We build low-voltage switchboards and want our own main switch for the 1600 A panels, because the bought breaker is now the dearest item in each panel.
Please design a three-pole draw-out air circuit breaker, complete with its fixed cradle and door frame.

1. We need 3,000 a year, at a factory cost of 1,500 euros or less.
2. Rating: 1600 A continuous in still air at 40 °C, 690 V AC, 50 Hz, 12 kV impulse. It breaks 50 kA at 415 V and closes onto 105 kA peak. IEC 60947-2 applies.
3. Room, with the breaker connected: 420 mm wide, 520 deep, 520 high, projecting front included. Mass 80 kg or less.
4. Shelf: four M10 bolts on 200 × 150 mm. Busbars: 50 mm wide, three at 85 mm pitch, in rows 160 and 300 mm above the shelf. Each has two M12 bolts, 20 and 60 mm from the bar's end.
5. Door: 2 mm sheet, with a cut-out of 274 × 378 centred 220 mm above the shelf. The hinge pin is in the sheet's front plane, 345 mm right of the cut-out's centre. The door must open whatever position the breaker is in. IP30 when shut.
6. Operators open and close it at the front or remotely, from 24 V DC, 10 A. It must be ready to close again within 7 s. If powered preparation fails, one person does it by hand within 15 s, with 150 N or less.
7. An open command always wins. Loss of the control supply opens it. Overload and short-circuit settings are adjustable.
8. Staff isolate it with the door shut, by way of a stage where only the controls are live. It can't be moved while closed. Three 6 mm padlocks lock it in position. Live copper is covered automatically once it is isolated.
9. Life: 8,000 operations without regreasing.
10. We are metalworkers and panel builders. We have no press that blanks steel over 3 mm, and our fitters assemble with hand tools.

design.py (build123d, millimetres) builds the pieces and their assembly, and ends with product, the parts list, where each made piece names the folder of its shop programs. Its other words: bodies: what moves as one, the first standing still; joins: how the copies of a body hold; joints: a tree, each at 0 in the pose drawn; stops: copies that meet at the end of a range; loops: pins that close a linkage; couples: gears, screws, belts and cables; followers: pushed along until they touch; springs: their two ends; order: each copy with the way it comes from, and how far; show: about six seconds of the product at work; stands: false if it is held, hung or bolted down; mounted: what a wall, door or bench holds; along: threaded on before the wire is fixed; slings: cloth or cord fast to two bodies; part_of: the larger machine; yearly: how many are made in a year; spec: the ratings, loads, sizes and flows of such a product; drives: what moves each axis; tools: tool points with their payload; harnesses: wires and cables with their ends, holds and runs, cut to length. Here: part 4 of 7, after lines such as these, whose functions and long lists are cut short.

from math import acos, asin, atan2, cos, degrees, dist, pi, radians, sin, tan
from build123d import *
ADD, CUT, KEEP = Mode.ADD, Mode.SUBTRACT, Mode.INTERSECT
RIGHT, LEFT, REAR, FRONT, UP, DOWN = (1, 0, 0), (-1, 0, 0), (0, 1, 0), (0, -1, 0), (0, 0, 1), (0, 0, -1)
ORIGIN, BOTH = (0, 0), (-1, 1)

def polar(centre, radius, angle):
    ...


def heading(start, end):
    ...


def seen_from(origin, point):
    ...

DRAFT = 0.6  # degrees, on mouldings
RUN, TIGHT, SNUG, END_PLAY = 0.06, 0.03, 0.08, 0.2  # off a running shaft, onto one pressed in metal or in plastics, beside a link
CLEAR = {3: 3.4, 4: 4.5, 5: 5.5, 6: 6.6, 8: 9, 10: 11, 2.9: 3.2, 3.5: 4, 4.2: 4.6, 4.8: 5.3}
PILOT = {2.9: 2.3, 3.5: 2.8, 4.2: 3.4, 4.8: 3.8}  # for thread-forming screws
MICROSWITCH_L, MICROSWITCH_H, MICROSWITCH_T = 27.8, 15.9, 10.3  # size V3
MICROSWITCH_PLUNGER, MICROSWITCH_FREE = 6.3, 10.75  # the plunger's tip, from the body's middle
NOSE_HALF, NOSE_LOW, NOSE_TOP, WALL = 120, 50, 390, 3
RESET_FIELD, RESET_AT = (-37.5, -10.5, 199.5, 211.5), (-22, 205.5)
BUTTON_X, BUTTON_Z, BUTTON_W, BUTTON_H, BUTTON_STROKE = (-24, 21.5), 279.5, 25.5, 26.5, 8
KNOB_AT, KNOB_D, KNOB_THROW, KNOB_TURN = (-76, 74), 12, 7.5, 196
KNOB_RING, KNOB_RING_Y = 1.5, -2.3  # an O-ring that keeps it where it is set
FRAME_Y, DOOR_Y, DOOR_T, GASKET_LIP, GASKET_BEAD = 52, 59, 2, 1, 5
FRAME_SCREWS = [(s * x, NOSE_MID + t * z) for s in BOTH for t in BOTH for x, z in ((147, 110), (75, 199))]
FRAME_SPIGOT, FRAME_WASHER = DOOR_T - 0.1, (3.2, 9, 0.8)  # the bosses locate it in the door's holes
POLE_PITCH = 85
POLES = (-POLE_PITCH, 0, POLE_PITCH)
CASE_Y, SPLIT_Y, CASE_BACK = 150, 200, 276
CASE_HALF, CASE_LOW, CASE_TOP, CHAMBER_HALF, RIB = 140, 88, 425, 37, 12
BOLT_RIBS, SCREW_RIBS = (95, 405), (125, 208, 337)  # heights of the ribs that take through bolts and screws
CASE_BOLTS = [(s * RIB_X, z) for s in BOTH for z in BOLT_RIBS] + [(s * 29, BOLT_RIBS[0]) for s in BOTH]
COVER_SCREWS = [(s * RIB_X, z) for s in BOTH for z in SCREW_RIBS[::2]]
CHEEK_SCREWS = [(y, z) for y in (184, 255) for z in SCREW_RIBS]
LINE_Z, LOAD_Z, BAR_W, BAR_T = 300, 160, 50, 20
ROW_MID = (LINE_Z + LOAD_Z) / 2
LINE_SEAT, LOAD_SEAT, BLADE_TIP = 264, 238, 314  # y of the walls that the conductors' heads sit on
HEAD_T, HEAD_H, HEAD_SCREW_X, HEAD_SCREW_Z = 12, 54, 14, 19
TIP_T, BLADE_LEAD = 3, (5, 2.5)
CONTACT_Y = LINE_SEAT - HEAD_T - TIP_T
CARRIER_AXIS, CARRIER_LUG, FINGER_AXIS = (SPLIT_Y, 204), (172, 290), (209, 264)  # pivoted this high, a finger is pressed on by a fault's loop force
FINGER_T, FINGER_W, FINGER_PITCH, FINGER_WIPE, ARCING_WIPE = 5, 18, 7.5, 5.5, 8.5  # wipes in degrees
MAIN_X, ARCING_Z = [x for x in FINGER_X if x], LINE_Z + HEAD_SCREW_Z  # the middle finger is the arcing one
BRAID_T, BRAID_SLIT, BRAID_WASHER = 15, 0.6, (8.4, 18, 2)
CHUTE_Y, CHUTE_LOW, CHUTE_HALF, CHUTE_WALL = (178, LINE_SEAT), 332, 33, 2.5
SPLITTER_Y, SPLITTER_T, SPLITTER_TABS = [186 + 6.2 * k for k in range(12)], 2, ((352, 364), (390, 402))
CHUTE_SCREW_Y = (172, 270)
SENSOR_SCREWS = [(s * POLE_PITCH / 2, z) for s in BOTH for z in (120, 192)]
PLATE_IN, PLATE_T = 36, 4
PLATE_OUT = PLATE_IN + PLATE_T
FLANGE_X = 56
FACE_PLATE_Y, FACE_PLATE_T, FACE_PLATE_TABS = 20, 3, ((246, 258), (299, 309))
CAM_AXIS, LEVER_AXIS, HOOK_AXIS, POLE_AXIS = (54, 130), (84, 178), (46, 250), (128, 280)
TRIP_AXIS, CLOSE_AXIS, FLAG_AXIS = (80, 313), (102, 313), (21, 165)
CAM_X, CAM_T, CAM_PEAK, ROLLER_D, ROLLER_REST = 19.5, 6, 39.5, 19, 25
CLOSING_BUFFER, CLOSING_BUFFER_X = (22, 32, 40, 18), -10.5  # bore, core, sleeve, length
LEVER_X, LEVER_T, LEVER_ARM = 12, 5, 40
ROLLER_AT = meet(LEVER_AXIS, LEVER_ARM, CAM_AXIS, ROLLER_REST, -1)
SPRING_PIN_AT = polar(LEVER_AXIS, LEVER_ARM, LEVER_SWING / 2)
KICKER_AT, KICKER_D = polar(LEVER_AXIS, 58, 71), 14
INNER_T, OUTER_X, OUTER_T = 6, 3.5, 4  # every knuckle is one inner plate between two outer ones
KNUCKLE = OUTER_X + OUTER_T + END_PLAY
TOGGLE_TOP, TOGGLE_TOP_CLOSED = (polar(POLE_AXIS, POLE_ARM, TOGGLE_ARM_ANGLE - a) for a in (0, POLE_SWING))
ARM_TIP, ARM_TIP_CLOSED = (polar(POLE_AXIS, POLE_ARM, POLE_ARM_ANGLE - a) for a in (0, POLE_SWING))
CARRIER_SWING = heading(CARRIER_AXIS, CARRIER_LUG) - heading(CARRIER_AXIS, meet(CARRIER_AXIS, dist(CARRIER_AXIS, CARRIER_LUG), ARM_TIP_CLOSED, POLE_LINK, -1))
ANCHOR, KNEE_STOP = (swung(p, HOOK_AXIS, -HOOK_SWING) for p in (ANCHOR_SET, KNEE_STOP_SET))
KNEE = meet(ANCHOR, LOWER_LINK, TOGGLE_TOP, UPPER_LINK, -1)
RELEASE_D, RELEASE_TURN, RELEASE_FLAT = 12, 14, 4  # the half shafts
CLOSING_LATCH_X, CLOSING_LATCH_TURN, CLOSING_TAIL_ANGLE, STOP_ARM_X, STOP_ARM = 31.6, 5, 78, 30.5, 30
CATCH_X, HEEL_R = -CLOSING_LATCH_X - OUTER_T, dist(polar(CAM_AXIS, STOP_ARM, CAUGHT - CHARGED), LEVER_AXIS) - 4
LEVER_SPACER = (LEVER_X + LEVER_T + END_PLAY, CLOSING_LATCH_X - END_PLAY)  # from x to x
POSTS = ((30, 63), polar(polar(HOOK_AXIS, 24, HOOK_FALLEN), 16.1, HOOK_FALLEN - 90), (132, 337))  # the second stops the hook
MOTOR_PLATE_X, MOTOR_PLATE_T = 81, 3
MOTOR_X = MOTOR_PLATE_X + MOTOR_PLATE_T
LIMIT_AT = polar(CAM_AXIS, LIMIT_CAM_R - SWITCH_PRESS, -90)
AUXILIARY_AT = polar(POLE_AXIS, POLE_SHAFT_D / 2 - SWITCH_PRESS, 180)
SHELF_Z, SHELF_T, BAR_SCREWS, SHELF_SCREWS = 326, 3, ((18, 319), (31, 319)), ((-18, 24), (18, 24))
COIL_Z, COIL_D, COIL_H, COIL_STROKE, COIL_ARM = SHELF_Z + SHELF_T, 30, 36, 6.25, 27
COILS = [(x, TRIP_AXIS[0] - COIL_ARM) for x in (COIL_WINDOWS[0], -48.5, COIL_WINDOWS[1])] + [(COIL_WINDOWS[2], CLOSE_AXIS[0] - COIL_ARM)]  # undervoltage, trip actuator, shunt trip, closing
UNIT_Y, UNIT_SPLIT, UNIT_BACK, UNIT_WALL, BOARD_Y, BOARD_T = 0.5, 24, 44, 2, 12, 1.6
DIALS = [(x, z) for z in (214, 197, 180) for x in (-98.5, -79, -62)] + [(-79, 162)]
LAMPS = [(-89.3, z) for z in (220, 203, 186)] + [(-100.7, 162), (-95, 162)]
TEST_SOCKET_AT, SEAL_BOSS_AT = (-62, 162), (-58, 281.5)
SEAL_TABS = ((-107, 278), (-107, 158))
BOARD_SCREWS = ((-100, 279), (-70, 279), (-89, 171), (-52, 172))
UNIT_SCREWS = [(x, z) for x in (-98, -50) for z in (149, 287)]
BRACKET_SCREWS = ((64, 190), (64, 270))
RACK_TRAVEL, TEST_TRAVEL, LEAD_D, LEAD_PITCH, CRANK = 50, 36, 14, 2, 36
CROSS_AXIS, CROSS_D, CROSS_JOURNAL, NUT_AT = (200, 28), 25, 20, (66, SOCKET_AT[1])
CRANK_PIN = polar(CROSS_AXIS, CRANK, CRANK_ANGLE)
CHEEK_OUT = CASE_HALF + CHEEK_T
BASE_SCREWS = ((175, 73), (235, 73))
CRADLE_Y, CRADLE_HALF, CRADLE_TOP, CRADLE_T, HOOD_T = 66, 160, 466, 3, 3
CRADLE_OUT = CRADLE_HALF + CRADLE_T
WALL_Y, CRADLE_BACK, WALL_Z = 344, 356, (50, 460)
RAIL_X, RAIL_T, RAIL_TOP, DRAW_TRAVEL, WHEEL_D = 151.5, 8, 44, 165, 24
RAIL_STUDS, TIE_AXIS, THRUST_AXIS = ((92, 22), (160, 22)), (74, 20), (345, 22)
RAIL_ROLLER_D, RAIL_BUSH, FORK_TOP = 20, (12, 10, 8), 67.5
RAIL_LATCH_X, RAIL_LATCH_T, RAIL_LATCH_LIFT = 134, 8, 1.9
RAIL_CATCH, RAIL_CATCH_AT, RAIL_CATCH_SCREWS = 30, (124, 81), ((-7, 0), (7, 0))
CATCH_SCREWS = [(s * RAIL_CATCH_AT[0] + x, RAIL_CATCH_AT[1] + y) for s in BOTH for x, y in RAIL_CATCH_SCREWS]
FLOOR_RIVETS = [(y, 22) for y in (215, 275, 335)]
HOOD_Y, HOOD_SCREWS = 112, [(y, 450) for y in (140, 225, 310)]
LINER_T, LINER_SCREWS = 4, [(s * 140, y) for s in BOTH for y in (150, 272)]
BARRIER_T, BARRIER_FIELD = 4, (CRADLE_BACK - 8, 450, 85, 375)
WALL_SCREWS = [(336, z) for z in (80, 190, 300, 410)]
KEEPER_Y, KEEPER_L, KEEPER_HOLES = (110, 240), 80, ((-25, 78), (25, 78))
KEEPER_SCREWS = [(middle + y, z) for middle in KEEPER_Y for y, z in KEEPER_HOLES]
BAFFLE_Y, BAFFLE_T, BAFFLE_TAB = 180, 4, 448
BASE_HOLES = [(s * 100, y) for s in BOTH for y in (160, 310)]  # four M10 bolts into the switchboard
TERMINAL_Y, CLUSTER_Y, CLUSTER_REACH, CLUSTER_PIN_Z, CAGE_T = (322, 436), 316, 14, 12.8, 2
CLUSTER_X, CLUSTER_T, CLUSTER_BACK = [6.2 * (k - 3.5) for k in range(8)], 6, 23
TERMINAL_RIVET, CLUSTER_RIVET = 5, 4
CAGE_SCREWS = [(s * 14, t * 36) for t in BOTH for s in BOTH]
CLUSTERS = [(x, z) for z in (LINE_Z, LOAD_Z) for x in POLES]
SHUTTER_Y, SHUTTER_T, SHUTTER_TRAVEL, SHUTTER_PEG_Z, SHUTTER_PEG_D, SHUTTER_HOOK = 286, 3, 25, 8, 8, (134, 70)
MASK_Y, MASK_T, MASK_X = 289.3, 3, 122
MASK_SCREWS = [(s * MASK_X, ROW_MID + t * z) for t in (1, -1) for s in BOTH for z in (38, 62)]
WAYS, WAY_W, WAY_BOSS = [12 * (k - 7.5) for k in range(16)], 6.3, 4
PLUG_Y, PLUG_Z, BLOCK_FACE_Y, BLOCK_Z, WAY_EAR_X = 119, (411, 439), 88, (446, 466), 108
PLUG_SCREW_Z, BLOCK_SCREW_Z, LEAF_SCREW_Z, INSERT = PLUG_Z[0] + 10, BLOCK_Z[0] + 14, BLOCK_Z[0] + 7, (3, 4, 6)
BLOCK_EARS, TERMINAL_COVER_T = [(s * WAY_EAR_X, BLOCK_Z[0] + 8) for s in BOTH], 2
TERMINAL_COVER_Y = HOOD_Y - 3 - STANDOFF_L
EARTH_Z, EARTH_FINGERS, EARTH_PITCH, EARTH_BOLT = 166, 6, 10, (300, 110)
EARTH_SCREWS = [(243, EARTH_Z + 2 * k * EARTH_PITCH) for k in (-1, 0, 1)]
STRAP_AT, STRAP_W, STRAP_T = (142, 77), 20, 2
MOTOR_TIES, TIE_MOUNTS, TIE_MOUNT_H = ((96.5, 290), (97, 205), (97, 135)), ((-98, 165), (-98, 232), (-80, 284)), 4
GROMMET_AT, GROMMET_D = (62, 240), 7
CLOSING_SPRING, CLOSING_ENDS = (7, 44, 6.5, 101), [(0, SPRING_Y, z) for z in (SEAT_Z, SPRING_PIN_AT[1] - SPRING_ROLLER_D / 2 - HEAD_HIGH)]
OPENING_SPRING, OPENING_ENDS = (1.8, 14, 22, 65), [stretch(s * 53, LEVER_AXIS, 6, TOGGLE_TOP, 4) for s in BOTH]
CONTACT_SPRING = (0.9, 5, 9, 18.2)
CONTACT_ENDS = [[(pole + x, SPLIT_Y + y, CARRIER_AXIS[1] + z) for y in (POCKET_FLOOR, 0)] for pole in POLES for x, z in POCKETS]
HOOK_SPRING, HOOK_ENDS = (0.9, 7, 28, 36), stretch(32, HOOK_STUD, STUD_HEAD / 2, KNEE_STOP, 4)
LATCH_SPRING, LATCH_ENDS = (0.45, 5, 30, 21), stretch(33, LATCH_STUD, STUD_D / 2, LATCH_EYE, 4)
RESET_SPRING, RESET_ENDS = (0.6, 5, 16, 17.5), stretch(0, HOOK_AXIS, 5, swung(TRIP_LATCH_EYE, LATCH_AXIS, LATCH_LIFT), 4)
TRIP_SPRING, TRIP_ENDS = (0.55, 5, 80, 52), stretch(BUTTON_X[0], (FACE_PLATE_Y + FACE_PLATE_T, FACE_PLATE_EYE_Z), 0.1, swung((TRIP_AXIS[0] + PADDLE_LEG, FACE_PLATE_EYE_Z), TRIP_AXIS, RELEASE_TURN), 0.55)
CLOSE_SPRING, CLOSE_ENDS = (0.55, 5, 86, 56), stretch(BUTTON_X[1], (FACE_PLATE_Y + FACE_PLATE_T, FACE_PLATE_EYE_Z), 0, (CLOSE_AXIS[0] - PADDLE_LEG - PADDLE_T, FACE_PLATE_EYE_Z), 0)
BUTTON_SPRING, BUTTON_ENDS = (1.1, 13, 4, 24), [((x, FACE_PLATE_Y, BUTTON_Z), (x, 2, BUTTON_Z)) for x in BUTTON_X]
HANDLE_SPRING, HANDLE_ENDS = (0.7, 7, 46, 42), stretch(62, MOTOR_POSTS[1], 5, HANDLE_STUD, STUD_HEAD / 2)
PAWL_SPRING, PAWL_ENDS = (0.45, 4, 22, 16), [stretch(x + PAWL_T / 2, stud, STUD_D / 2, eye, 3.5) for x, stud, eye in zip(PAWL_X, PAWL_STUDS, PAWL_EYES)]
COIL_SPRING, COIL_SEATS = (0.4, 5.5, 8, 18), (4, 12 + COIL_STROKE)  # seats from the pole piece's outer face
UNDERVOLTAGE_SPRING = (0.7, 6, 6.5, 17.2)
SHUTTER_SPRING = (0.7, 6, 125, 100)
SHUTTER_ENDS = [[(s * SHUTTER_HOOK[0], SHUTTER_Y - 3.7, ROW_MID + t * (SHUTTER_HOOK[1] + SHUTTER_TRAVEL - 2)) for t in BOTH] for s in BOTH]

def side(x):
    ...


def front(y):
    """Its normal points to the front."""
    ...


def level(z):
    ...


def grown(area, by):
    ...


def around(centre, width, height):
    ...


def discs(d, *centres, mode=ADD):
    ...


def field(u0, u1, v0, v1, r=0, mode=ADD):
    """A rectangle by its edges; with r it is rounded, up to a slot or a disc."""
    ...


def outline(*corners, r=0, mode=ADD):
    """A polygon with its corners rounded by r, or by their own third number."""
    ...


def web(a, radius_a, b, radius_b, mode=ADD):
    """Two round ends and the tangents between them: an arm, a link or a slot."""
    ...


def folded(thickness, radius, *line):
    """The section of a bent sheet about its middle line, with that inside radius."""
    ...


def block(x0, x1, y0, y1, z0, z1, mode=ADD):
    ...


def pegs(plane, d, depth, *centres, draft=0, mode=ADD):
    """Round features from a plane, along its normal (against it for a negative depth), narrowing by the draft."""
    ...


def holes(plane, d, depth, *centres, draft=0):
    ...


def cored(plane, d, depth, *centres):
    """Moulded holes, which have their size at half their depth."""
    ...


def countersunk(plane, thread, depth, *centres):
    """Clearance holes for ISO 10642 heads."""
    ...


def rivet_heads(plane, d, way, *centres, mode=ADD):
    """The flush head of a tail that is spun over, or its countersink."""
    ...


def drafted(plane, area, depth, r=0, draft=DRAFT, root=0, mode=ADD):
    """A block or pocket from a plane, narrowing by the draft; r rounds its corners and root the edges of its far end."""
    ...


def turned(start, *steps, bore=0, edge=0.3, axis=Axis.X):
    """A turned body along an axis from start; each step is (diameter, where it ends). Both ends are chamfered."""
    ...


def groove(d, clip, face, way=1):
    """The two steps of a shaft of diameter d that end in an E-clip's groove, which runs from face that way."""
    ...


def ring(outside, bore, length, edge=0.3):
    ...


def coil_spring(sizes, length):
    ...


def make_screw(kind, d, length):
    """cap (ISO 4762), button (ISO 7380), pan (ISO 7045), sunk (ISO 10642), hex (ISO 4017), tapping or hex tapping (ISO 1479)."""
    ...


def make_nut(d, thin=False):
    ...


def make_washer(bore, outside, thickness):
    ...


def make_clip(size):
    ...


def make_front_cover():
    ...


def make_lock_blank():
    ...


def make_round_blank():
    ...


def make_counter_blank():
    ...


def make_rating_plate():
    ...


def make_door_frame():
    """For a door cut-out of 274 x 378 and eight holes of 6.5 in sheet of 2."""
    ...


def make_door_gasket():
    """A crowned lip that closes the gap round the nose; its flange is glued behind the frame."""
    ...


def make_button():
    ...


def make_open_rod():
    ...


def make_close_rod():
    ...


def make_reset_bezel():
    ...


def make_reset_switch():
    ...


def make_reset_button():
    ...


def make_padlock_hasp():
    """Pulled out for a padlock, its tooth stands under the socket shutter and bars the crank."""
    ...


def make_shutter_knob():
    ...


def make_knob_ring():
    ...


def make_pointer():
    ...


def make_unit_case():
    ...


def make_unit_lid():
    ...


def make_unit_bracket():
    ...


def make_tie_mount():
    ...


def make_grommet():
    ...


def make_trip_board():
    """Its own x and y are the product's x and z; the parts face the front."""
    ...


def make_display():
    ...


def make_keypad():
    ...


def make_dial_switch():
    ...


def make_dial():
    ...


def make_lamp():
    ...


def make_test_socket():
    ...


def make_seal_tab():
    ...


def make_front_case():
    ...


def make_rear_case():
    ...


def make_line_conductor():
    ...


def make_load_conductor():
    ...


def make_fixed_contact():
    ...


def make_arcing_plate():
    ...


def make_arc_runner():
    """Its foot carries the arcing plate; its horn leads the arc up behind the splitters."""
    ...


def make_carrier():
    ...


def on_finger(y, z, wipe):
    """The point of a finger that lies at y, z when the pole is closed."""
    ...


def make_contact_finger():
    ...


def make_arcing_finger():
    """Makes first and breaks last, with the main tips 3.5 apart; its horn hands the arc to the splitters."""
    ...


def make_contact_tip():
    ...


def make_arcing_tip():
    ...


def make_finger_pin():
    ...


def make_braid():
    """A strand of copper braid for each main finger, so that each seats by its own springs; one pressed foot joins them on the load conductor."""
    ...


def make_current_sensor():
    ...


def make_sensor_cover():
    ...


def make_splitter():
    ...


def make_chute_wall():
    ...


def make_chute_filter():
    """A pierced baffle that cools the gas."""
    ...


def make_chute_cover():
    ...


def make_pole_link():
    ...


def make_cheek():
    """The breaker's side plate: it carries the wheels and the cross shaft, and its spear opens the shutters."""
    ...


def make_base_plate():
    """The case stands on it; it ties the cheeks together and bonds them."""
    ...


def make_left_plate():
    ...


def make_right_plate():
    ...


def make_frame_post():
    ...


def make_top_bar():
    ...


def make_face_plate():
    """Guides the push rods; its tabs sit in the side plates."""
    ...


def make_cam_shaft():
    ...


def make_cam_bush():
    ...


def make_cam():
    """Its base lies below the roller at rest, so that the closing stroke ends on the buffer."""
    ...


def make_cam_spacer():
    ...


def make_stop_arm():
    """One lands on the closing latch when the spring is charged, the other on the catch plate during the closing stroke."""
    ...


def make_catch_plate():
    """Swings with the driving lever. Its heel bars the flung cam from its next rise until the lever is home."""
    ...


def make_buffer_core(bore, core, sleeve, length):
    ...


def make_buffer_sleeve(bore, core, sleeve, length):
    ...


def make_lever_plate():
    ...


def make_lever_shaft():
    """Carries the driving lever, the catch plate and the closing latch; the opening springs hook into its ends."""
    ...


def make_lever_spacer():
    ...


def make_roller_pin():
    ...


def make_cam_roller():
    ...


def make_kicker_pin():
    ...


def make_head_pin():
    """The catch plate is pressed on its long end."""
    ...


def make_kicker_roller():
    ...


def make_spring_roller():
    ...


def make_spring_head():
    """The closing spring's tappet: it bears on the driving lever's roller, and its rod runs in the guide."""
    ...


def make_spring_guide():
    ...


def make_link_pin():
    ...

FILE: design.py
# ---- Cradle
def make_cradle_floor():
    x = CRADLE_OUT + CRADLE_T / 2
    with BuildPart() as floor:
        with BuildSketch(front(CRADLE_Y)):
            folded(CRADLE_T, CRADLE_T, (-x, 42), (-x, CRADLE_T / 2), (x, CRADLE_T / 2), (x, 42))
        extrude(amount=CRADLE_Y - CRADLE_BACK)
        holes(level(0), CLEAR[10], CRADLE_T, *BASE_HOLES)
        countersunk(level(0), 5, CRADLE_T, *CATCH_SCREWS)
        for s in BOTH:
            holes(side(s * CRADLE_OUT), CLEAR[6], s * CRADLE_T, *RAIL_STUDS)
            holes(side(s * CRADLE_OUT), 6, s * CRADLE_T, *FLOOR_RIVETS)
    return floor.part


def make_cradle_side():
    with BuildPart() as plate:
        with BuildSketch(side(0)):
            outline((CRADLE_Y, 2 * CRADLE_T), (CRADLE_BACK, 2 * CRADLE_T), (CRADLE_BACK, CRADLE_TOP - HOOD_T), (HOOD_Y, CRADLE_TOP - HOOD_T), (CRADLE_Y, 380), r=4)
            discs(30, (235, 415), mode=CUT)  # lifting eye
            discs(CLEAR[6], *RAIL_STUDS, *KEEPER_SCREWS, mode=CUT)
            discs(CLEAR[4.8], *WALL_SCREWS, mode=CUT)
            discs(CLEAR[8], EARTH_BOLT, mode=CUT)  # a stud M8 for the earth lug, on either side
            discs(6, *FLOOR_RIVETS, mode=CUT)
            discs(5, *HOOD_SCREWS, *EARTH_SCREWS, mode=CUT)
            field(BAFFLE_Y - 0.1, BAFFLE_Y + BAFFLE_T + 0.1, BAFFLE_TAB, CRADLE_TOP, mode=CUT)
        extrude(amount=CRADLE_T)
        for x, way in ((0, 1), (CRADLE_T, -1)):  # the plate serves on either side
            rivet_heads(side(x), 6, way, *FLOOR_RIVETS, mode=CUT)
    return plate.part


def make_hood():
    """Keeps arc gas from the front and lets it out at the rear."""
    x, z = CRADLE_OUT + HOOD_T / 2, CRADLE_TOP + HOOD_T / 2
    with BuildPart() as hood:
        with BuildSketch(front(HOOD_Y + 8)):
            folded(HOOD_T, HOOD_T, (-x, 440), (-x, z), (x, z), (x, 440))
        extrude(amount=HOOD_Y + 8 - CRADLE_BACK)
        with BuildSketch(side(-150)):
            folded(HOOD_T, HOOD_T, (HOOD_Y + 8, z), (HOOD_Y + HOOD_T / 2, z), (HOOD_Y + HOOD_T / 2, BLOCK_Z[0] + 3))
        extrude(amount=300)
        block(-100, 100, HOOD_Y - 1, HOOD_Y + 3, BLOCK_Z[0], BLOCK_Z[0] + 10, CUT)  # clearance to the sliding contacts
        with BuildSketch(level(CRADLE_TOP)):
            with Locations((0, 312)), GridLocations(18, 0, 15, 1):
                SlotOverall(44, 8, rotation=90)
        extrude(amount=HOOD_T, mode=CUT)
        holes(front(HOOD_Y), 4, -HOOD_T, *BLOCK_EARS)
        for s in BOTH:
            holes(side(s * CRADLE_OUT), CLEAR[5], s * HOOD_T, *HOOD_SCREWS)
        holes(level(CRADLE_TOP), CLEAR[3.5], HOOD_T, *LINER_SCREWS)
    return hood.part


def make_hood_liner():
    """Keeps the chutes' ionised gas off the earthed hood."""
    with BuildPart() as liner:
        with BuildSketch(level(CRADLE_TOP)):
            field(-155, 155, 135, 286, r=4)
            discs(PILOT[3.5], *LINER_SCREWS, mode=CUT)
        extrude(amount=-LINER_T)
    return liner.part


def make_gas_baffle():
    """Stands between the chutes' vents and the control contacts, and follows the breaker's top; its ears sit in the cradle's sides."""
    low, top = CASE_TOP + 8, CRADLE_TOP - LINER_T - 0.1
    half = [(127.5, low), (127.5, CASE_TOP + 1), (CHEEK_OUT + 1, CASE_TOP + 1), (CHEEK_OUT + 1, 400), (CRADLE_HALF - 1.8, 400),
            (CRADLE_HALF - 1.8, BAFFLE_TAB), (CRADLE_OUT - 0.2, BAFFLE_TAB, 0), (CRADLE_OUT - 0.2, top, 0)]
    with BuildPart() as baffle:
        with BuildSketch(front(BAFFLE_Y)):
            outline(*half, *[(-c[0], *c[1:]) for c in reversed(half)], r=1.6)
            for x in POLES:  # the chute screws' heads pass
                field(*around((x, low), 11, 8), r=1.6, mode=CUT)
        extrude(amount=-BAFFLE_T)
    return baffle.part


def make_phase_barrier():
    with BuildPart() as barrier:
        with BuildSketch(side(-BARRIER_T / 2)):
            field(*BARRIER_FIELD, r=4)
        extrude(amount=BARRIER_T)
    return barrier.part


def rear_wall_moulding():
    reach = WALL_Y - MASK_Y - MASK_T
    with BuildPart() as wall:
        drafted(front(WALL_Y), (-CRADLE_HALF - 1, CRADLE_HALF + 1, *WALL_Z), WALL_Y - CRADLE_BACK)
        for z in sorted({z + v for _, z in CLUSTERS for _, v in CAGE_SCREWS}):  # ribs over the cage screws' tips
            drafted(front(CRADLE_BACK), around((0, z), 2 * MASK_X, 11), -4, r=3, draft=5)
        for s in BOTH:
            drafted(front(WALL_Y), around((s * (CRADLE_HALF - 6), sum(WALL_Z) / 2), 14, WALL_Z[1] - WALL_Z[0]), 16)
            drafted(front(WALL_Y), around((s * POLE_PITCH / 2, ROW_MID), 7, 250), reach)  # walls between the clusters
            slot = (s * POLE_PITCH / 2 - BARRIER_T / 2, s * POLE_PITCH / 2 + BARRIER_T / 2, *BARRIER_FIELD[2:])
            drafted(front(CRADLE_BACK + 4), grown(slot, 0.05), CRADLE_BACK + 4 - BARRIER_FIELD[0], mode=CUT)
            drafted(front(WALL_Y), around((s * (MASK_X + 0.5), ROW_MID), 11, 250), reach)
            block(s * CRADLE_HALF, s * (CRADLE_HALF + 5), MASK_Y, CRADLE_BACK, 0, CRADLE_TOP, CUT)  # slides form these faces
        for z in (-121.5, 0, 121.5):  # floor, middle and roof: with the mask they shut each cluster in
            drafted(front(WALL_Y), around((0, ROW_MID + z), 2 * MASK_X, 7), reach)
        for x, z in CLUSTERS:
            drafted(front(WALL_Y), grown(around((x, z), BAR_W, BAR_T), 0.4), WALL_Y - CRADLE_BACK, mode=CUT)
    return wall.part


REAR_WALL_HOLES = [(front(WALL_Y), PILOT[4.2], -11.5, *[(x + u, z + v) for x, z in CLUSTERS for u, v in CAGE_SCREWS]),
                   (front(MASK_Y + MASK_T), PILOT[4.2], -13, *MASK_SCREWS),
                   *[(side(s * CRADLE_HALF), PILOT[4.8], -s * 14, *WALL_SCREWS) for s in BOTH]]


def make_rear_wall():
    with BuildPart() as wall:
        add(rear_wall_moulding())
        for pattern in REAR_WALL_HOLES:
            holes(*pattern)
    return wall.part


def make_terminal():
    """Its pad is a bar end 50: holes of 13.5, 20 from the end and 40 apart."""
    with BuildPart() as terminal:
        block(-BAR_W / 2, BAR_W / 2, *TERMINAL_Y, -BAR_T / 2, BAR_T / 2)
        holes(level(-BAR_T / 2), 13.5, BAR_T, (0, TERMINAL_Y[1] - 20), (0, TERMINAL_Y[1] - 60))
        holes(side(-BAR_W / 2), TERMINAL_RIVET + 0.1, BAR_W, (CLUSTER_Y + CLUSTER_REACH, 0))
    return terminal.part


def make_cluster_cage():
    """One side of the cage; its two feet pass above and below the terminal."""
    x, y = (BAR_W + CAGE_T) / 2, WALL_Y - CAGE_T / 2
    mouth = [(CLUSTER_Y - 12, BAR_T / 2 + 1), (BLADE_TIP - BLADE_LEAD[0], BAR_T / 2 + 1), (BLADE_TIP + 1, BAR_T / 2 - BLADE_LEAD[1] + 0.5)]
    with BuildPart() as cage:
        with BuildSketch(level(-44)):
            folded(CAGE_T, CAGE_T, (0.5, y), (x, y), (x, CLUSTER_Y - 9))
        extrude(amount=88)
        block(0, 30, WALL_Y - 6, WALL_Y, -BAR_T / 2 - 0.1, BAR_T / 2 + 0.1, CUT)
        with BuildSketch(side(0)):  # a blade that comes in off centre passes the cage's mouth
            outline(*mouth, *[(u, -v) for u, v in reversed(mouth)], r=1)
        extrude(amount=30, mode=CUT)
        holes(side(0), TERMINAL_RIVET + 0.1, 30, (CLUSTER_Y + CLUSTER_REACH, 0))
        holes(side(0), CLUSTER_RIVET + 0.1, 30, *[(CLUSTER_Y, s * CLUSTER_PIN_Z) for s in BOTH])
        holes(front(WALL_Y), CLEAR[4.2], CAGE_T, *CAGE_SCREWS)
    return cage.part


def make_cluster_finger():
    """Bridges blade and terminal; its notch sits over a rivet, which carries it while the blade is out."""
    with BuildPart() as finger:
        with BuildSketch(side(-CLUSTER_T / 2)):
            field(-CLUSTER_REACH - 5.5, CLUSTER_REACH + 5.5, BAR_T / 2 + 2, CLUSTER_BACK, r=4)
            discs(10, *[(s * CLUSTER_REACH, BAR_T / 2 + 5) for s in BOTH])
            web((0, CLUSTER_PIN_Z - 0.1), 2.45, (0, 5), 2.45, CUT)
        extrude(amount=CLUSTER_T)
    return finger.part


def make_cluster_spring():
    """A comb with a tongue for each finger."""
    t = 0.8
    y = WALL_Y - CAGE_T - t / 2
    with BuildPart() as comb:
        with BuildSketch(side(-23)):
            folded(t, 3.2, (y, 43), (y, 27), (CLUSTER_Y + 2, CLUSTER_BACK + t / 2), (CLUSTER_Y - 2, CLUSTER_BACK + t / 2), (CLUSTER_Y - 6, CLUSTER_BACK + 2.5))
        extrude(amount=46)
        for a, b in zip(CLUSTER_X, CLUSTER_X[1:]):
            block((a + b) / 2 - 0.6, (a + b) / 2 + 0.6, CLUSTER_Y - 8, y - 6, 20, 30, CUT)
        holes(front(y + t), CLEAR[4.2], 2 * t, *CAGE_SCREWS[2:])
    return comb.part


def make_shutter_mask():
    with BuildPart() as mask:
        with BuildSketch(front(MASK_Y)):
            field(*around((0, ROW_MID), 260, 250), r=4)
            for cluster in CLUSTERS:
                field(*around(cluster, BAR_W + 4, BAR_T + 3), r=1.5, mode=CUT)
            discs(CLEAR[4.2], *MASK_SCREWS, mode=CUT)
        extrude(amount=-MASK_T)
    return mask.part


def make_shutter():
    """Drawn shut, from the middle between the two rows; the lower one is the same piece turned over."""
    row = LINE_Z - ROW_MID
    with BuildPart() as shutter:
        with BuildSketch(front(0)):
            field(-139, 139, 0, row + 13, r=2)
            field(-113, 113, -5, row - 13, r=3, mode=CUT)
            for s, half in zip(BOTH, (4.15, 4.9)):  # one slot guides; the other leaves room for shrinkage and heat
                web((s * MASK_X, MASK_SCREWS[0][1] - ROW_MID - SHUTTER_TRAVEL - 0.5), half, (s * MASK_X, MASK_SCREWS[1][1] - ROW_MID + 4.15 - half), half, CUT)
        extrude(amount=-SHUTTER_T)
        for s in BOTH:
            hook = (s * SHUTTER_HOOK[0], SHUTTER_HOOK[1])
            add(ring(SHUTTER_PEG_D, 0, 14, 1.2).moved(Pos(s * 139 - 7, SHUTTER_T / 2, SHUTTER_PEG_Z)))
            for way in BOTH:
                drafted(front((SHUTTER_T + way * SHUTTER_PEG_D) / 2), around((s * 139, SHUTTER_PEG_Z), 11, 2.6), way * 2.8, r=1, draft=3, mode=CUT)
            drafted(front(0), around(hook, 3, 4), 7)
            drafted(front(-5.2), around((hook[0], hook[1] + 0.8), 2.8, 5.4), 1.8)  # the lip that keeps the spring on
            drafted(front(SHUTTER_T), around((hook[0], hook[1] + 3.2), 4, 2.4), SHUTTER_T, draft=0, mode=CUT)
    return shutter.part


def make_shutter_bush():
    """An insulator; its cup shrouds the screw's head from the blade beside it."""
    with BuildPart() as bush:
        pegs(front(SHUTTER_Y - 0.3), 12, 7.2, ORIGIN, draft=DRAFT)
        pegs(front(SHUTTER_Y - 0.3), 8, SHUTTER_Y - 0.3 - MASK_Y, ORIGIN, draft=DRAFT)
        cored(front(SHUTTER_Y - 7.5), 8.6, -6, ORIGIN)
        cored(front(SHUTTER_Y - 1.5), 4.4, SHUTTER_Y - 1.5 - MASK_Y, ORIGIN)
    return bush.part


def make_rail():
    """The breaker is set down on it with its crank pin in the fork."""
    fork, foot = CRANK_PIN[0], CRADLE_T + 0.3
    with BuildPart() as rail:
        with BuildSketch(side(0)):
            outline((CRADLE_Y, foot + 1), (320, foot + 1), (326, foot), (CRADLE_BACK, foot), (CRADLE_BACK, RAIL_TOP),
                    (fork + 17, RAIL_TOP), (fork + 15, FORK_TOP), (fork - 15, FORK_TOP), (fork - 17, RAIL_TOP), (CRADLE_Y, RAIL_TOP), r=2)
            web((fork, CRANK_PIN[1] - 1), 6, (fork, FORK_TOP), 6, CUT)
            outline((fork - 6, FORK_TOP - 2), (fork + 6, FORK_TOP - 2), (fork + 9, FORK_TOP + 1), (fork - 9, FORK_TOP + 1), mode=CUT)
            web(RAIL_STUDS[0], RAIL_ROLLER_D / 2 + 0.1, polar(RAIL_STUDS[1], DRAW_TRAVEL, 0), RAIL_ROLLER_D / 2 + 0.1, CUT)
            discs(8, TIE_AXIS, mode=CUT)
            discs(12, THRUST_AXIS, mode=CUT)
        extrude(amount=RAIL_T)
    return rail.part


def make_rail_stud():
    with BuildPart() as stud:
        turned(RAIL_X - 1.7, (14, CRADLE_HALF - RAIL_BUSH[2] - 2 * END_PLAY), (RAIL_BUSH[1] - RUN, CRADLE_HALF), bore=6)
    return stud.part


def make_rail_roller():
    """Its flange guides the rail, and is sunk for the stud's head."""
    with BuildPart() as roller:
        turned(RAIL_X - 1.7, (RAIL_ROLLER_D + 4, RAIL_X - END_PLAY), (RAIL_ROLLER_D, CRADLE_HALF - END_PLAY), bore=RAIL_BUSH[0])
        holes(side(CRADLE_HALF - END_PLAY - RAIL_BUSH[2]), 15, -3, ORIGIN)
    return roller.part


def make_rail_bush():
    return ring(*RAIL_BUSH)


def make_tie_bar():
    """The rails' handle; its clips guide the latches' noses."""
    grooves = [step for s in BOTH for way in BOTH for step in groove(10, 8, s * RAIL_LATCH_X + way * (RAIL_LATCH_T / 2 + END_PLAY), way)]
    with BuildPart() as bar:
        turned(-RAIL_X - RAIL_T, (8 + TIGHT, -RAIL_X), *grooves, (10, RAIL_X), (8 + TIGHT, RAIL_X + RAIL_T))
    return bar.part


def make_thrust_bar():
    """Joins the rails at the rear, and hands the racking force and a fault's thrust to the latches that swing on it."""
    inner, outer = (RAIL_LATCH_X + s * (RAIL_LATCH_T / 2 + END_PLAY) for s in BOTH)
    with BuildPart() as bar:
        turned(-RAIL_X - RAIL_T, (12 + TIGHT, -RAIL_X), *groove(16 - RUN, 12, -outer, -1), (16 - RUN, -inner), (18, inner),
               *groove(16 - RUN, 12, outer), (16 - RUN, RAIL_X), (12 + TIGHT, RAIL_X + RAIL_T))
    return bar.part


def make_rail_latch():
    """A strut from the thrust bar to the floor's catch. It lies under the breaker's cross shaft, and lifts only when that stands over its notch, at disconnected.
    While the rails are out it rides on the catch, and the notch keeps the breaker there."""
    shoulder, top, shaft = RAIL_CATCH_AT[1] + RAIL_CATCH / 2 + 0.2, CROSS_AXIS[1] - CROSS_JOURNAL / 2 - 0.5, CROSS_AXIS[0] - RACK_TRAVEL
    nose, chin, floor = TIE_AXIS[0] + 6, CRADLE_T + RAIL_LATCH_T + 0.5, top - 6
    shape = [(shoulder + 0.4, CRADLE_T), (shoulder, chin), (nose, chin), (nose, 30, 2), (68, 30, 2), (68, 36, 2), (92, 36, 4), (108, top, 4),
             (shaft - 12, top), (shaft - 9, floor, 3), (shaft + 8, floor, 3), (shaft + 10.3, top), (225, top, 20), polar(THRUST_AXIS, 10, 90), polar(THRUST_AXIS, 10.7, -90)]
    with BuildPart() as latch:
        with BuildSketch(side(-RAIL_LATCH_T / 2)):
            outline(*[(*seen_from(THRUST_AXIS, p), *p[2:]) for p in shape], r=0.5)
            discs(27, ORIGIN)
            discs(16.2, ORIGIN, mode=CUT)
        extrude(amount=RAIL_LATCH_T)
    return latch.part


def make_rail_catch():
    with BuildPart() as catch:
        with BuildSketch():
            field(*around(ORIGIN, RAIL_CATCH, RAIL_CATCH), r=1)
            discs(5, *RAIL_CATCH_SCREWS, mode=CUT)
        extrude(amount=RAIL_LATCH_T)
    return catch.part


def make_wheel_keeper():
    """Keeps a wheel on its rail against the clusters' grip and the forces of a fault."""
    low = RAIL_TOP + WHEEL_D + 0.3
    with BuildPart() as keeper:
        with BuildSketch(side(0)):
            field(-KEEPER_L / 2, KEEPER_L / 2, low, low + 20, r=4)
            discs(6, *KEEPER_HOLES, mode=CUT)
        extrude(amount=RAIL_T)
    return keeper.part


def make_earth_contact():
    """A comb on each side of the cradle; its fingers rub on the breaker's cheek from connected to disconnected."""
    t = 0.8
    foot, crown = CRADLE_HALF - t / 2, CHEEK_OUT + t / 2
    with BuildPart() as leaf:
        with BuildSketch():
            folded(t, 3, (foot, 251), (foot, 234), (crown, 196), (crown, 188), (crown + 7, 177))
        extrude(amount=EARTH_FINGERS * EARTH_PITCH / 2, both=True)
        for k in range(1, EARTH_FINGERS):
            z = (k - EARTH_FINGERS / 2) * EARTH_PITCH
            block(CASE_HALF, CRADLE_HALF, 170, 229, z - 0.6, z + 0.6, CUT)
        holes(side(CRADLE_HALF), CLEAR[5], -t, *[(y, z - EARTH_Z) for y, z in EARTH_SCREWS])
    return leaf.part


def make_earth_strap():
    """Bonds the mechanism to the right cheek; it passes behind the cover's rim."""
    left, right, y = PLATE_OUT + STRAP_T / 2, CASE_HALF - STRAP_T / 2, CASE_Y + 1.5 * STRAP_T
    with BuildPart() as strap:
        with BuildSketch(level(STRAP_AT[1])):
            folded(STRAP_T, STRAP_T, (left, STRAP_AT[0] - 8), (left, y), (right, y), (right, STRAP_AT[0] - 8))
        extrude(amount=STRAP_W / 2, both=True)
        holes(side(PLATE_OUT), CLEAR[6], CASE_HALF - PLATE_OUT, STRAP_AT)
    return strap.part


def way_block_features(face, back, low, high, *bosses):
    """A hollow strip with bosses (height, outside, hole) for each control circuit, barriers between them and an ear at each end."""
    area = (-100, 100, low, high)
    drafted(front(back), area, back - face, r=1.5)
    drafted(front(back), (-WAY_EAR_X - 7, WAY_EAR_X + 7, low + 1, low + 15), 3, r=3)
    drafted(front(back), grown(area, -2.5), back - face - 2.5, r=1, mode=CUT)
    for z, outside, hole in bosses:
        pegs(front(face + 2.5), outside, -WAY_BOSS, *[(x, z) for x in WAYS], draft=1)
        cored(front(face), hole, -2.5 - WAY_BOSS, *[(x, z) for x in WAYS])
    holes(front(back), CLEAR[4.2], 3, *[(s * WAY_EAR_X, low + 8) for s in BOTH])
    for x in [WAYS[0] - 6] + [x + 6 for x in WAYS]:
        drafted(front(face), (x - 0.8, x + 0.8, low + 1, high - 1), 4, draft=1)


def make_control_plug():
    with BuildPart() as plug:
        way_block_features(PLUG_Y, CASE_Y, *PLUG_Z, (PLUG_SCREW_Z, 8, INSERT[1]))
    return plug.part


def make_plug_strip():
    """Long enough to stay in contact in the test position."""
    t = 0.8
    with BuildPart() as strip:
        with BuildSketch(side(-WAY_W / 2)):
            folded(t, t, (PLUG_Y - t / 2, PLUG_Z[0] + 4), (PLUG_Y - t / 2, PLUG_Z[1] + t / 2), (PLUG_Y + TEST_TRAVEL + 8, PLUG_Z[1] + t / 2))
        extrude(amount=WAY_W)
        holes(front(PLUG_Y), 3.1, t, (0, PLUG_SCREW_Z))
    return strip.part


def make_terminal_block():
    with BuildPart() as strip:
        way_block_features(BLOCK_FACE_Y, HOOD_Y, *BLOCK_Z, (BLOCK_SCREW_Z, 8, INSERT[1]), (LEAF_SCREW_Z, 7, PILOT[2.9]))
    return strip.part

def make_terminal_cover():
    """Keeps fingers and tools off the control terminals."""
    with BuildPart() as cover:
        with BuildSketch(front(TERMINAL_COVER_Y)):
            field(-WAY_EAR_X - 8, WAY_EAR_X + 8, BLOCK_Z[0] - 2, BLOCK_Z[1] + 2, r=3)
            discs(CLEAR[4], *BLOCK_EARS, mode=CUT)
        extrude(amount=TERMINAL_COVER_T)
    return cover.part


def make_sliding_contact():
    """Its lower screw holds it; the upper one is the terminal, and clamps the wire's lug and the leaf on a brass insert."""
    t = 0.5
    y, under, crown = BLOCK_FACE_Y - t / 2, BLOCK_Z[0] - t / 2, PLUG_Z[1] + 0.8 + t / 2
    with BuildPart() as leaf:
        with BuildSketch(side(-WAY_W / 2)):
            folded(t, 1, (y, BLOCK_SCREW_Z + 4.5), (y, under - 0.2), (y + 12, under - 0.2), (PLUG_Y + 4, crown), (PLUG_Y + 7, crown), (PLUG_Y + 12, crown + 3))
        extrude(amount=WAY_W)
        holes(front(BLOCK_FACE_Y), 3.1, t, (0, BLOCK_SCREW_Z), (0, LEAF_SCREW_Z))
    return leaf.part


def make_closing_spring():
    return coil_spring(CLOSING_SPRING, dist(*CLOSING_ENDS))


def make_opening_spring():
    return coil_spring(OPENING_SPRING, dist(*OPENING_ENDS[0]))


def make_contact_spring():
    return coil_spring(CONTACT_SPRING, dist(*CONTACT_ENDS[0]))


def make_hook_spring():
    return coil_spring(HOOK_SPRING, dist(*HOOK_ENDS))


def make_latch_spring():
    return coil_spring(LATCH_SPRING, dist(*LATCH_ENDS))


def make_trip_latch_spring():
    return coil_spring(RESET_SPRING, dist(*RESET_ENDS))


def make_trip_spring():
    return coil_spring(TRIP_SPRING, dist(*TRIP_ENDS))


def make_close_spring():
    return coil_spring(CLOSE_SPRING, dist(*CLOSE_ENDS))


def make_button_spring():
    return coil_spring(BUTTON_SPRING, dist(*BUTTON_ENDS[0]))


def make_handle_spring():
    return coil_spring(HANDLE_SPRING, dist(*HANDLE_ENDS))


def make_pawl_spring():
    return coil_spring(PAWL_SPRING, dist(*PAWL_ENDS[0]))


def make_coil_spring():
    return coil_spring(COIL_SPRING, COIL_SEATS[1] - COIL_SEATS[0])


def make_undervoltage_spring():
    return coil_spring(UNDERVOLTAGE_SPRING, COIL_SEATS[1] - COIL_SEATS[0])


def make_shutter_spring():
    return coil_spring(SHUTTER_SPRING, dist(*SHUTTER_ENDS[0]))


# ---- Places
HERE, TURNED_ROUND, TURNED_OVER = Location(), Rot(0, 0, 180), Rot(0, 180, 0)


def at(x, point, turn=0):
    return Pos(x, *point) * Rot(turn, 0, 0)


def between(x, a, b):
    return at(x, a, heading(a, b))


def both_sides(*points):
    """For a piece turned about x that is drawn on the right: left, then right."""
    return [at(0, p) * turn for turn in (TURNED_ROUND, HERE) for p in points]


def on_side(x, way, *points):
    return [Plane((x, *p), x_dir=REAR, z_dir=(way, 0, 0)).location for p in points]


def on_sides(x, *points):
    return [place for s in BOTH for place in on_side(s * x, s, *points)]


def on_face(y, way, *points):
    return [Plane((x, y, z), x_dir=DOWN, z_dir=way).location for x, z in points]


def on_top(z, *points):
    return [Pos(*p, z) for p in points]


def in_face(*points):
    return [Pos(x, 0, z) for x, z in points]


def along(ends):
    return Plane(ends[0], z_dir=Vector(ends[1]) - Vector(ends[0])).location


def copies(piece, places):
    return [place * piece for place in places]


OUTER_PAIR = (-OUTER_X - OUTER_T, OUTER_X)
KNUCKLES = [(0, p) for p in (ANCHOR, KNEE, TOGGLE_TOP)] + [(x, p) for p in (CARRIER_LUG, ARM_TIP) for x in POLES]
ON_TRIP_SHAFT, ON_CLOSE_SHAFT = at(0, TRIP_AXIS, RELEASE_TURN), at(0, CLOSE_AXIS)
MAGNETS = [Pos(*COILS[0], COIL_Z + COIL_H) * Rot(0, 180, 0)] + on_top(COIL_Z, *COILS[1:3]) + [Pos(*COILS[3], COIL_Z) * Rot(0, 0, 90)]
SWITCHES = [at(MOTOR_X + MICROSWITCH_T / 2, LIMIT_AT), *[at(MOTOR_PLATE_X - k * MICROSWITCH_T / 2, AUXILIARY_AT, -90) for k in (1, 3)], at(MOTOR_X + 1.5 * MICROSWITCH_T, LIMIT_AT)]
BELOW_TIP = side(-MICROSWITCH_T / 2).location * Pos(-MICROSWITCH_PLUNGER, -MICROSWITCH_FREE, 0)
HEAD_SCREWS = [x + s * HEAD_SCREW_X for x in POLES for s in BOTH]

if __name__ == "__main__":
    assembly = Compound(children=[
        HERE * make_door_frame(),  # Door frame-1
        HERE * make_door_gasket(),  # Door gasket-1
        *copies(make_washer(*FRAME_WASHER), on_face(DOOR_Y + DOOR_T, REAR, *FRAME_SCREWS)),  # Frame washer
        *copies(make_screw("tapping", 2.9, 8), on_face(DOOR_Y + DOOR_T + FRAME_WASHER[2], REAR, *FRAME_SCREWS)),  # Frame screw
        HERE * make_front_cover(),  # Front cover-1
        *copies(make_screw("tapping", 4.8, 16), on_face(CASE_Y - WALL, FRONT, *COVER_SCREWS)),  # Cover screw
        HERE * make_lock_blank(),  # Lock blank-1
        HERE * make_round_blank(),  # Round blank-1
        HERE * make_counter_blank(),  # Counter blank-1
        HERE * make_rating_plate(),  # Rating plate-1
        HERE * make_padlock_hasp(),  # Padlock hasp-1
        *copies(make_shutter_knob(), in_face(KNOB_AT)),  # Shutter knob
        *copies(make_knob_ring(), on_face(KNOB_RING_Y, FRONT, KNOB_AT)),  # Knob ring
        HERE * make_pointer(),  # Pointer-1
        Pos(BUTTON_X[0], 0, BUTTON_Z) * make_button(),  # Open button-1
        Pos(BUTTON_X[1], 0, BUTTON_Z) * make_button(),  # Close button-1
        Pos(BUTTON_X[0], 0, BUTTON_Z) * make_open_rod(),  # Open rod-1
        Pos(BUTTON_X[1], 0, BUTTON_Z) * make_close_rod(),  # Close rod-1
        *copies(make_button_spring(), map(along, BUTTON_ENDS)),  # Button spring
        *copies(make_clip(4), on_face(FACE_PLATE_Y + FACE_PLATE_T, REAR, *[(x, BUTTON_Z) for x in BUTTON_X])),  # Rod clip
        HERE * make_reset_bezel(),  # Reset bezel-1
        *copies(make_reset_switch(), in_face(RESET_AT)),  # Reset switch
        *copies(make_reset_button(), in_face(RESET_AT)),  # Reset button
        *copies(make_nut(8, thin=True), on_face(FACE_PLATE_Y + FACE_PLATE_T, REAR, RESET_AT)),  # Reset nut

        HERE * make_unit_case(),  # Unit case-1
        HERE * make_unit_lid(),  # Unit lid-1
        HERE * make_unit_bracket(),  # Unit bracket-1
        at(0, GROMMET_AT) * make_grommet(),  # Grommet-1
        *copies(make_tie_mount(), on_face(UNIT_BACK + UNIT_WALL + 2, REAR, *TIE_MOUNTS)),  # Tie mount
        HERE * make_earth_strap(),  # Earth strap-1
        *copies(make_screw("hex", 6, 10), on_side(PLATE_OUT + STRAP_T, 1, STRAP_AT) + on_side(CASE_HALF - STRAP_T, -1, STRAP_AT)),  # Strap screw
        front(BOARD_Y + BOARD_T).location * make_trip_board(),  # Trip board-1
        HERE * make_display(),  # Display-1
        HERE * make_keypad(),  # Keypad-1
        *copies(make_dial_switch(), in_face(*DIALS)),  # Dial switch
        *copies(make_dial(), in_face(*DIALS)),  # Dial
        *copies(make_lamp(), in_face(*LAMPS)),  # Lamp
        *copies(make_test_socket(), in_face(TEST_SOCKET_AT)),  # Test socket
        *copies(make_seal_tab(), in_face(*SEAL_TABS)),  # Seal tab
        *copies(make_screw("tapping", 2.9, 9.5), on_face(BOARD_Y + BOARD_T, REAR, *BOARD_SCREWS)),  # Board screw
        *copies(make_screw("tapping", 2.9, 32), on_face(UNIT_BACK + UNIT_WALL + 2, REAR, *UNIT_SCREWS)),  # Unit screw
        *copies(make_screw("button", 5, 6), on_side(-PLATE_OUT - 2, -1, *BRACKET_SCREWS)),  # Bracket screw

        HERE * make_front_case(),  # Front case-1
        HERE * make_rear_case(),  # Rear case-1
        *copies(make_screw("cap", 6, 140), on_face(CASE_BACK + 1.6, REAR, *CASE_BOLTS)),  # Case bolt
        *copies(make_washer(6.4, 12, 1.6), on_face(CASE_BACK, REAR, *CASE_BOLTS) + on_face(CASE_Y, FRONT, *CASE_BOLTS)),  # Case washer
        *copies(make_nut(6), on_face(CASE_Y - 1.6, FRONT, *CASE_BOLTS)),  # Case nut
        *copies(make_line_conductor(), in_face(*CLUSTERS[:3])),  # Line conductor
        *copies(make_load_conductor(), in_face(*CLUSTERS[3:])),  # Load conductor
        *copies(make_screw("sunk", 6, 20), [p for y, z in ((CASE_BACK, LINE_Z), (LOAD_SEAT + 8, LOAD_Z)) for p in on_face(y, REAR, *[(x, z - HEAD_SCREW_Z) for x in HEAD_SCREWS])]),  # Conductor screw
        *copies(make_fixed_contact(), in_face(*CLUSTERS[:3])),  # Fixed contact
        *copies(make_arc_runner(), in_face(*CLUSTERS[:3])),  # Arc runner
        *copies(make_screw("sunk", 4, 12), on_face(CONTACT_Y, FRONT, *[(x, LINE_Z + HEAD_SCREW_Z) for x in HEAD_SCREWS])),  # Runner screw
        *copies(make_carrier(), [at(x, CARRIER_AXIS) for x in POLES]),  # Carrier
        *copies(make_contact_finger(), [at(pole + x, FINGER_AXIS) for pole in POLES for x in MAIN_X]),  # Contact finger
        *copies(make_contact_tip(), [at(pole + x, FINGER_AXIS) * at(0, on_finger(CONTACT_Y - TIP_T, LINE_Z, FINGER_WIPE), CARRIER_SWING - FINGER_WIPE) for pole in POLES for x in MAIN_X]),  # Contact tip
        *copies(make_arcing_finger(), [at(x, FINGER_AXIS) for x in POLES]),  # Arcing finger
        *copies(make_arcing_tip(), [at(x, FINGER_AXIS) * at(0, on_finger(CONTACT_Y - 2 * TIP_T, ARCING_Z, ARCING_WIPE), CARRIER_SWING - ARCING_WIPE) for x in POLES]),  # Arcing tip
        *copies(make_arcing_plate(), in_face(*[(x, ARCING_Z) for x in POLES])),  # Arcing plate
        *copies(make_finger_pin(), [at(x, FINGER_AXIS) for x in POLES]),  # Finger pin
        *copies(make_contact_spring(), map(along, CONTACT_ENDS)),  # Contact spring
        *copies(make_braid(), [Pos(x, 0, 0) for x in POLES]),  # Braid
        *copies(make_washer(*BRAID_WASHER), on_face(LOAD_SEAT - HEAD_T - BRAID_T, FRONT, *[(x, LOAD_Z) for x in HEAD_SCREWS])),  # Braid washer
        *copies(make_screw("cap", 8, 30), on_face(LOAD_SEAT - HEAD_T - BRAID_T - BRAID_WASHER[2], FRONT, *[(x, LOAD_Z) for x in HEAD_SCREWS])),  # Braid screw
        *copies(make_current_sensor(), in_face(*CLUSTERS[3:])),  # Current sensor
        HERE * make_sensor_cover(),  # Sensor cover-1
        *copies(make_screw("tapping", 3.5, 13), on_face(CASE_BACK + 2, REAR, *SENSOR_SCREWS)),  # Sensor cover screw
        *copies(make_splitter(), [Pos(x, y, 0) for x in POLES for y in SPLITTER_Y]),  # Splitter
        *copies(make_chute_wall(), [Pos(pole + x, 0, 0) for pole in POLES for x in (-CHUTE_HALF - CHUTE_WALL, CHUTE_HALF)]),  # Chute wall
        *copies(make_chute_filter(), [Pos(x, 0, 0) for x in POLES]),  # Chute filter
        *copies(make_chute_cover(), [Pos(x, 0, 0) for x in POLES]),  # Chute cover
        *copies(make_screw("tapping", 4.2, 16), on_top(CASE_TOP + 7, *[(x, y) for x in POLES for y in CHUTE_SCREW_Y])),  # Chute screw
        *copies(make_pole_link(), [between(pole + x, CARRIER_LUG, ARM_TIP) for pole in POLES for x in OUTER_PAIR]),  # Pole link
        *copies(make_link_pin(), [at(x, p) for x, p in KNUCKLES]),  # Link pin
        *copies(make_clip(6), [on_side(x + KNUCKLE, 1, p)[0] for x, p in KNUCKLES]),  # Link clip
        *copies(make_cheek(), [Pos(x, 0, 0) for x in (-CHEEK_OUT, CASE_HALF)]),  # Cheek
        *copies(make_screw("tapping", 4.8, 16), on_sides(CHEEK_OUT, *CHEEK_SCREWS)),  # Cheek screw
        HERE * make_base_plate(),  # Base plate-1
        *copies(make_screw("button", 5, 8), on_sides(CHEEK_OUT, *BASE_SCREWS)),  # Base screw

        HERE * make_left_plate(),  # Left plate-1
        HERE * make_right_plate(),  # Right plate-1
        *copies(make_screw("hex tapping", 4.8, 25), on_face(CASE_Y - PLATE_T, FRONT, *[(s * FLANGE_X, z) for s in BOTH for z in SCREW_RIBS])),  # Mechanism screw
        *copies(make_frame_post(), [at(0, p) for p in POSTS]),  # Frame post
        *copies(make_screw("sunk", 5, 16), on_sides(PLATE_OUT, *POSTS)),  # Post screw
        HERE * make_top_bar(),  # Top bar-1
        *copies(make_screw("sunk", 4, 12), on_sides(PLATE_OUT, *BAR_SCREWS)),  # Bar screw
        HERE * make_face_plate(),  # Face plate-1
        at(0, CAM_AXIS) * make_cam_shaft(),  # Cam shaft-1
        *copies(make_cam_bush(), [p * Pos(PLATE_IN, 0, 0) for p in both_sides(CAM_AXIS)]),  # Cam bush
        *copies(make_cam(), [at(x, CAM_AXIS) for x in (-CAM_X - CAM_T, CAM_X)]),  # Cam
        *copies(make_cam_spacer(), [at(x, CAM_AXIS) for x in (-30.3, CAM_X + CAM_T + END_PLAY)]),  # Cam spacer
        *copies(make_stop_arm(), [at(x, CAM_AXIS) for x in (STOP_ARM_X, -STOP_ARM_X - OUTER_T)]),  # Stop arm
        at(CLOSING_BUFFER_X, CAM_AXIS) * make_buffer_core(*CLOSING_BUFFER),  # Closing buffer core-1
        at(CLOSING_BUFFER_X, CAM_AXIS) * make_buffer_sleeve(*CLOSING_BUFFER),  # Closing buffer sleeve-1
        at(CATCH_X, LEVER_AXIS) * make_catch_plate(),  # Catch plate-1
        *copies(make_lever_plate(), [at(x, LEVER_AXIS) for x in (-LEVER_X - LEVER_T, LEVER_X)]),  # Lever plate
        at(0, LEVER_AXIS) * make_lever_shaft(),  # Lever shaft-1
        *copies(make_lever_spacer(), [p * Pos(LEVER_SPACER[0], 0, 0) for p in both_sides(LEVER_AXIS)]),  # Lever spacer
        at(0, ROLLER_AT) * make_roller_pin(),  # Roller pin-1
        *copies(make_cam_roller(), [p * Pos(17.4, 0, 0) for p in both_sides(ROLLER_AT)]),  # Cam roller
        *copies(make_clip(8), on_sides(27.4, ROLLER_AT)),  # Roller clip
        at(0, KICKER_AT) * make_kicker_pin(),  # Kicker pin-1
        at(END_PLAY - LEVER_X, KICKER_AT) * make_kicker_roller(),  # Kicker roller-1
        at(0, SPRING_PIN_AT) * make_head_pin(),  # Head pin-1
        at(END_PLAY - LEVER_X, SPRING_PIN_AT) * make_spring_roller(),  # Spring roller-1
        Pos(*CLOSING_ENDS[1]) * make_spring_head(),  # Spring head-1
        Pos(*CLOSING_ENDS[0]) * make_spring_guide(),  # Spring guide-1
        along(CLOSING_ENDS) * make_closing_spring(),  # Closing spring-1
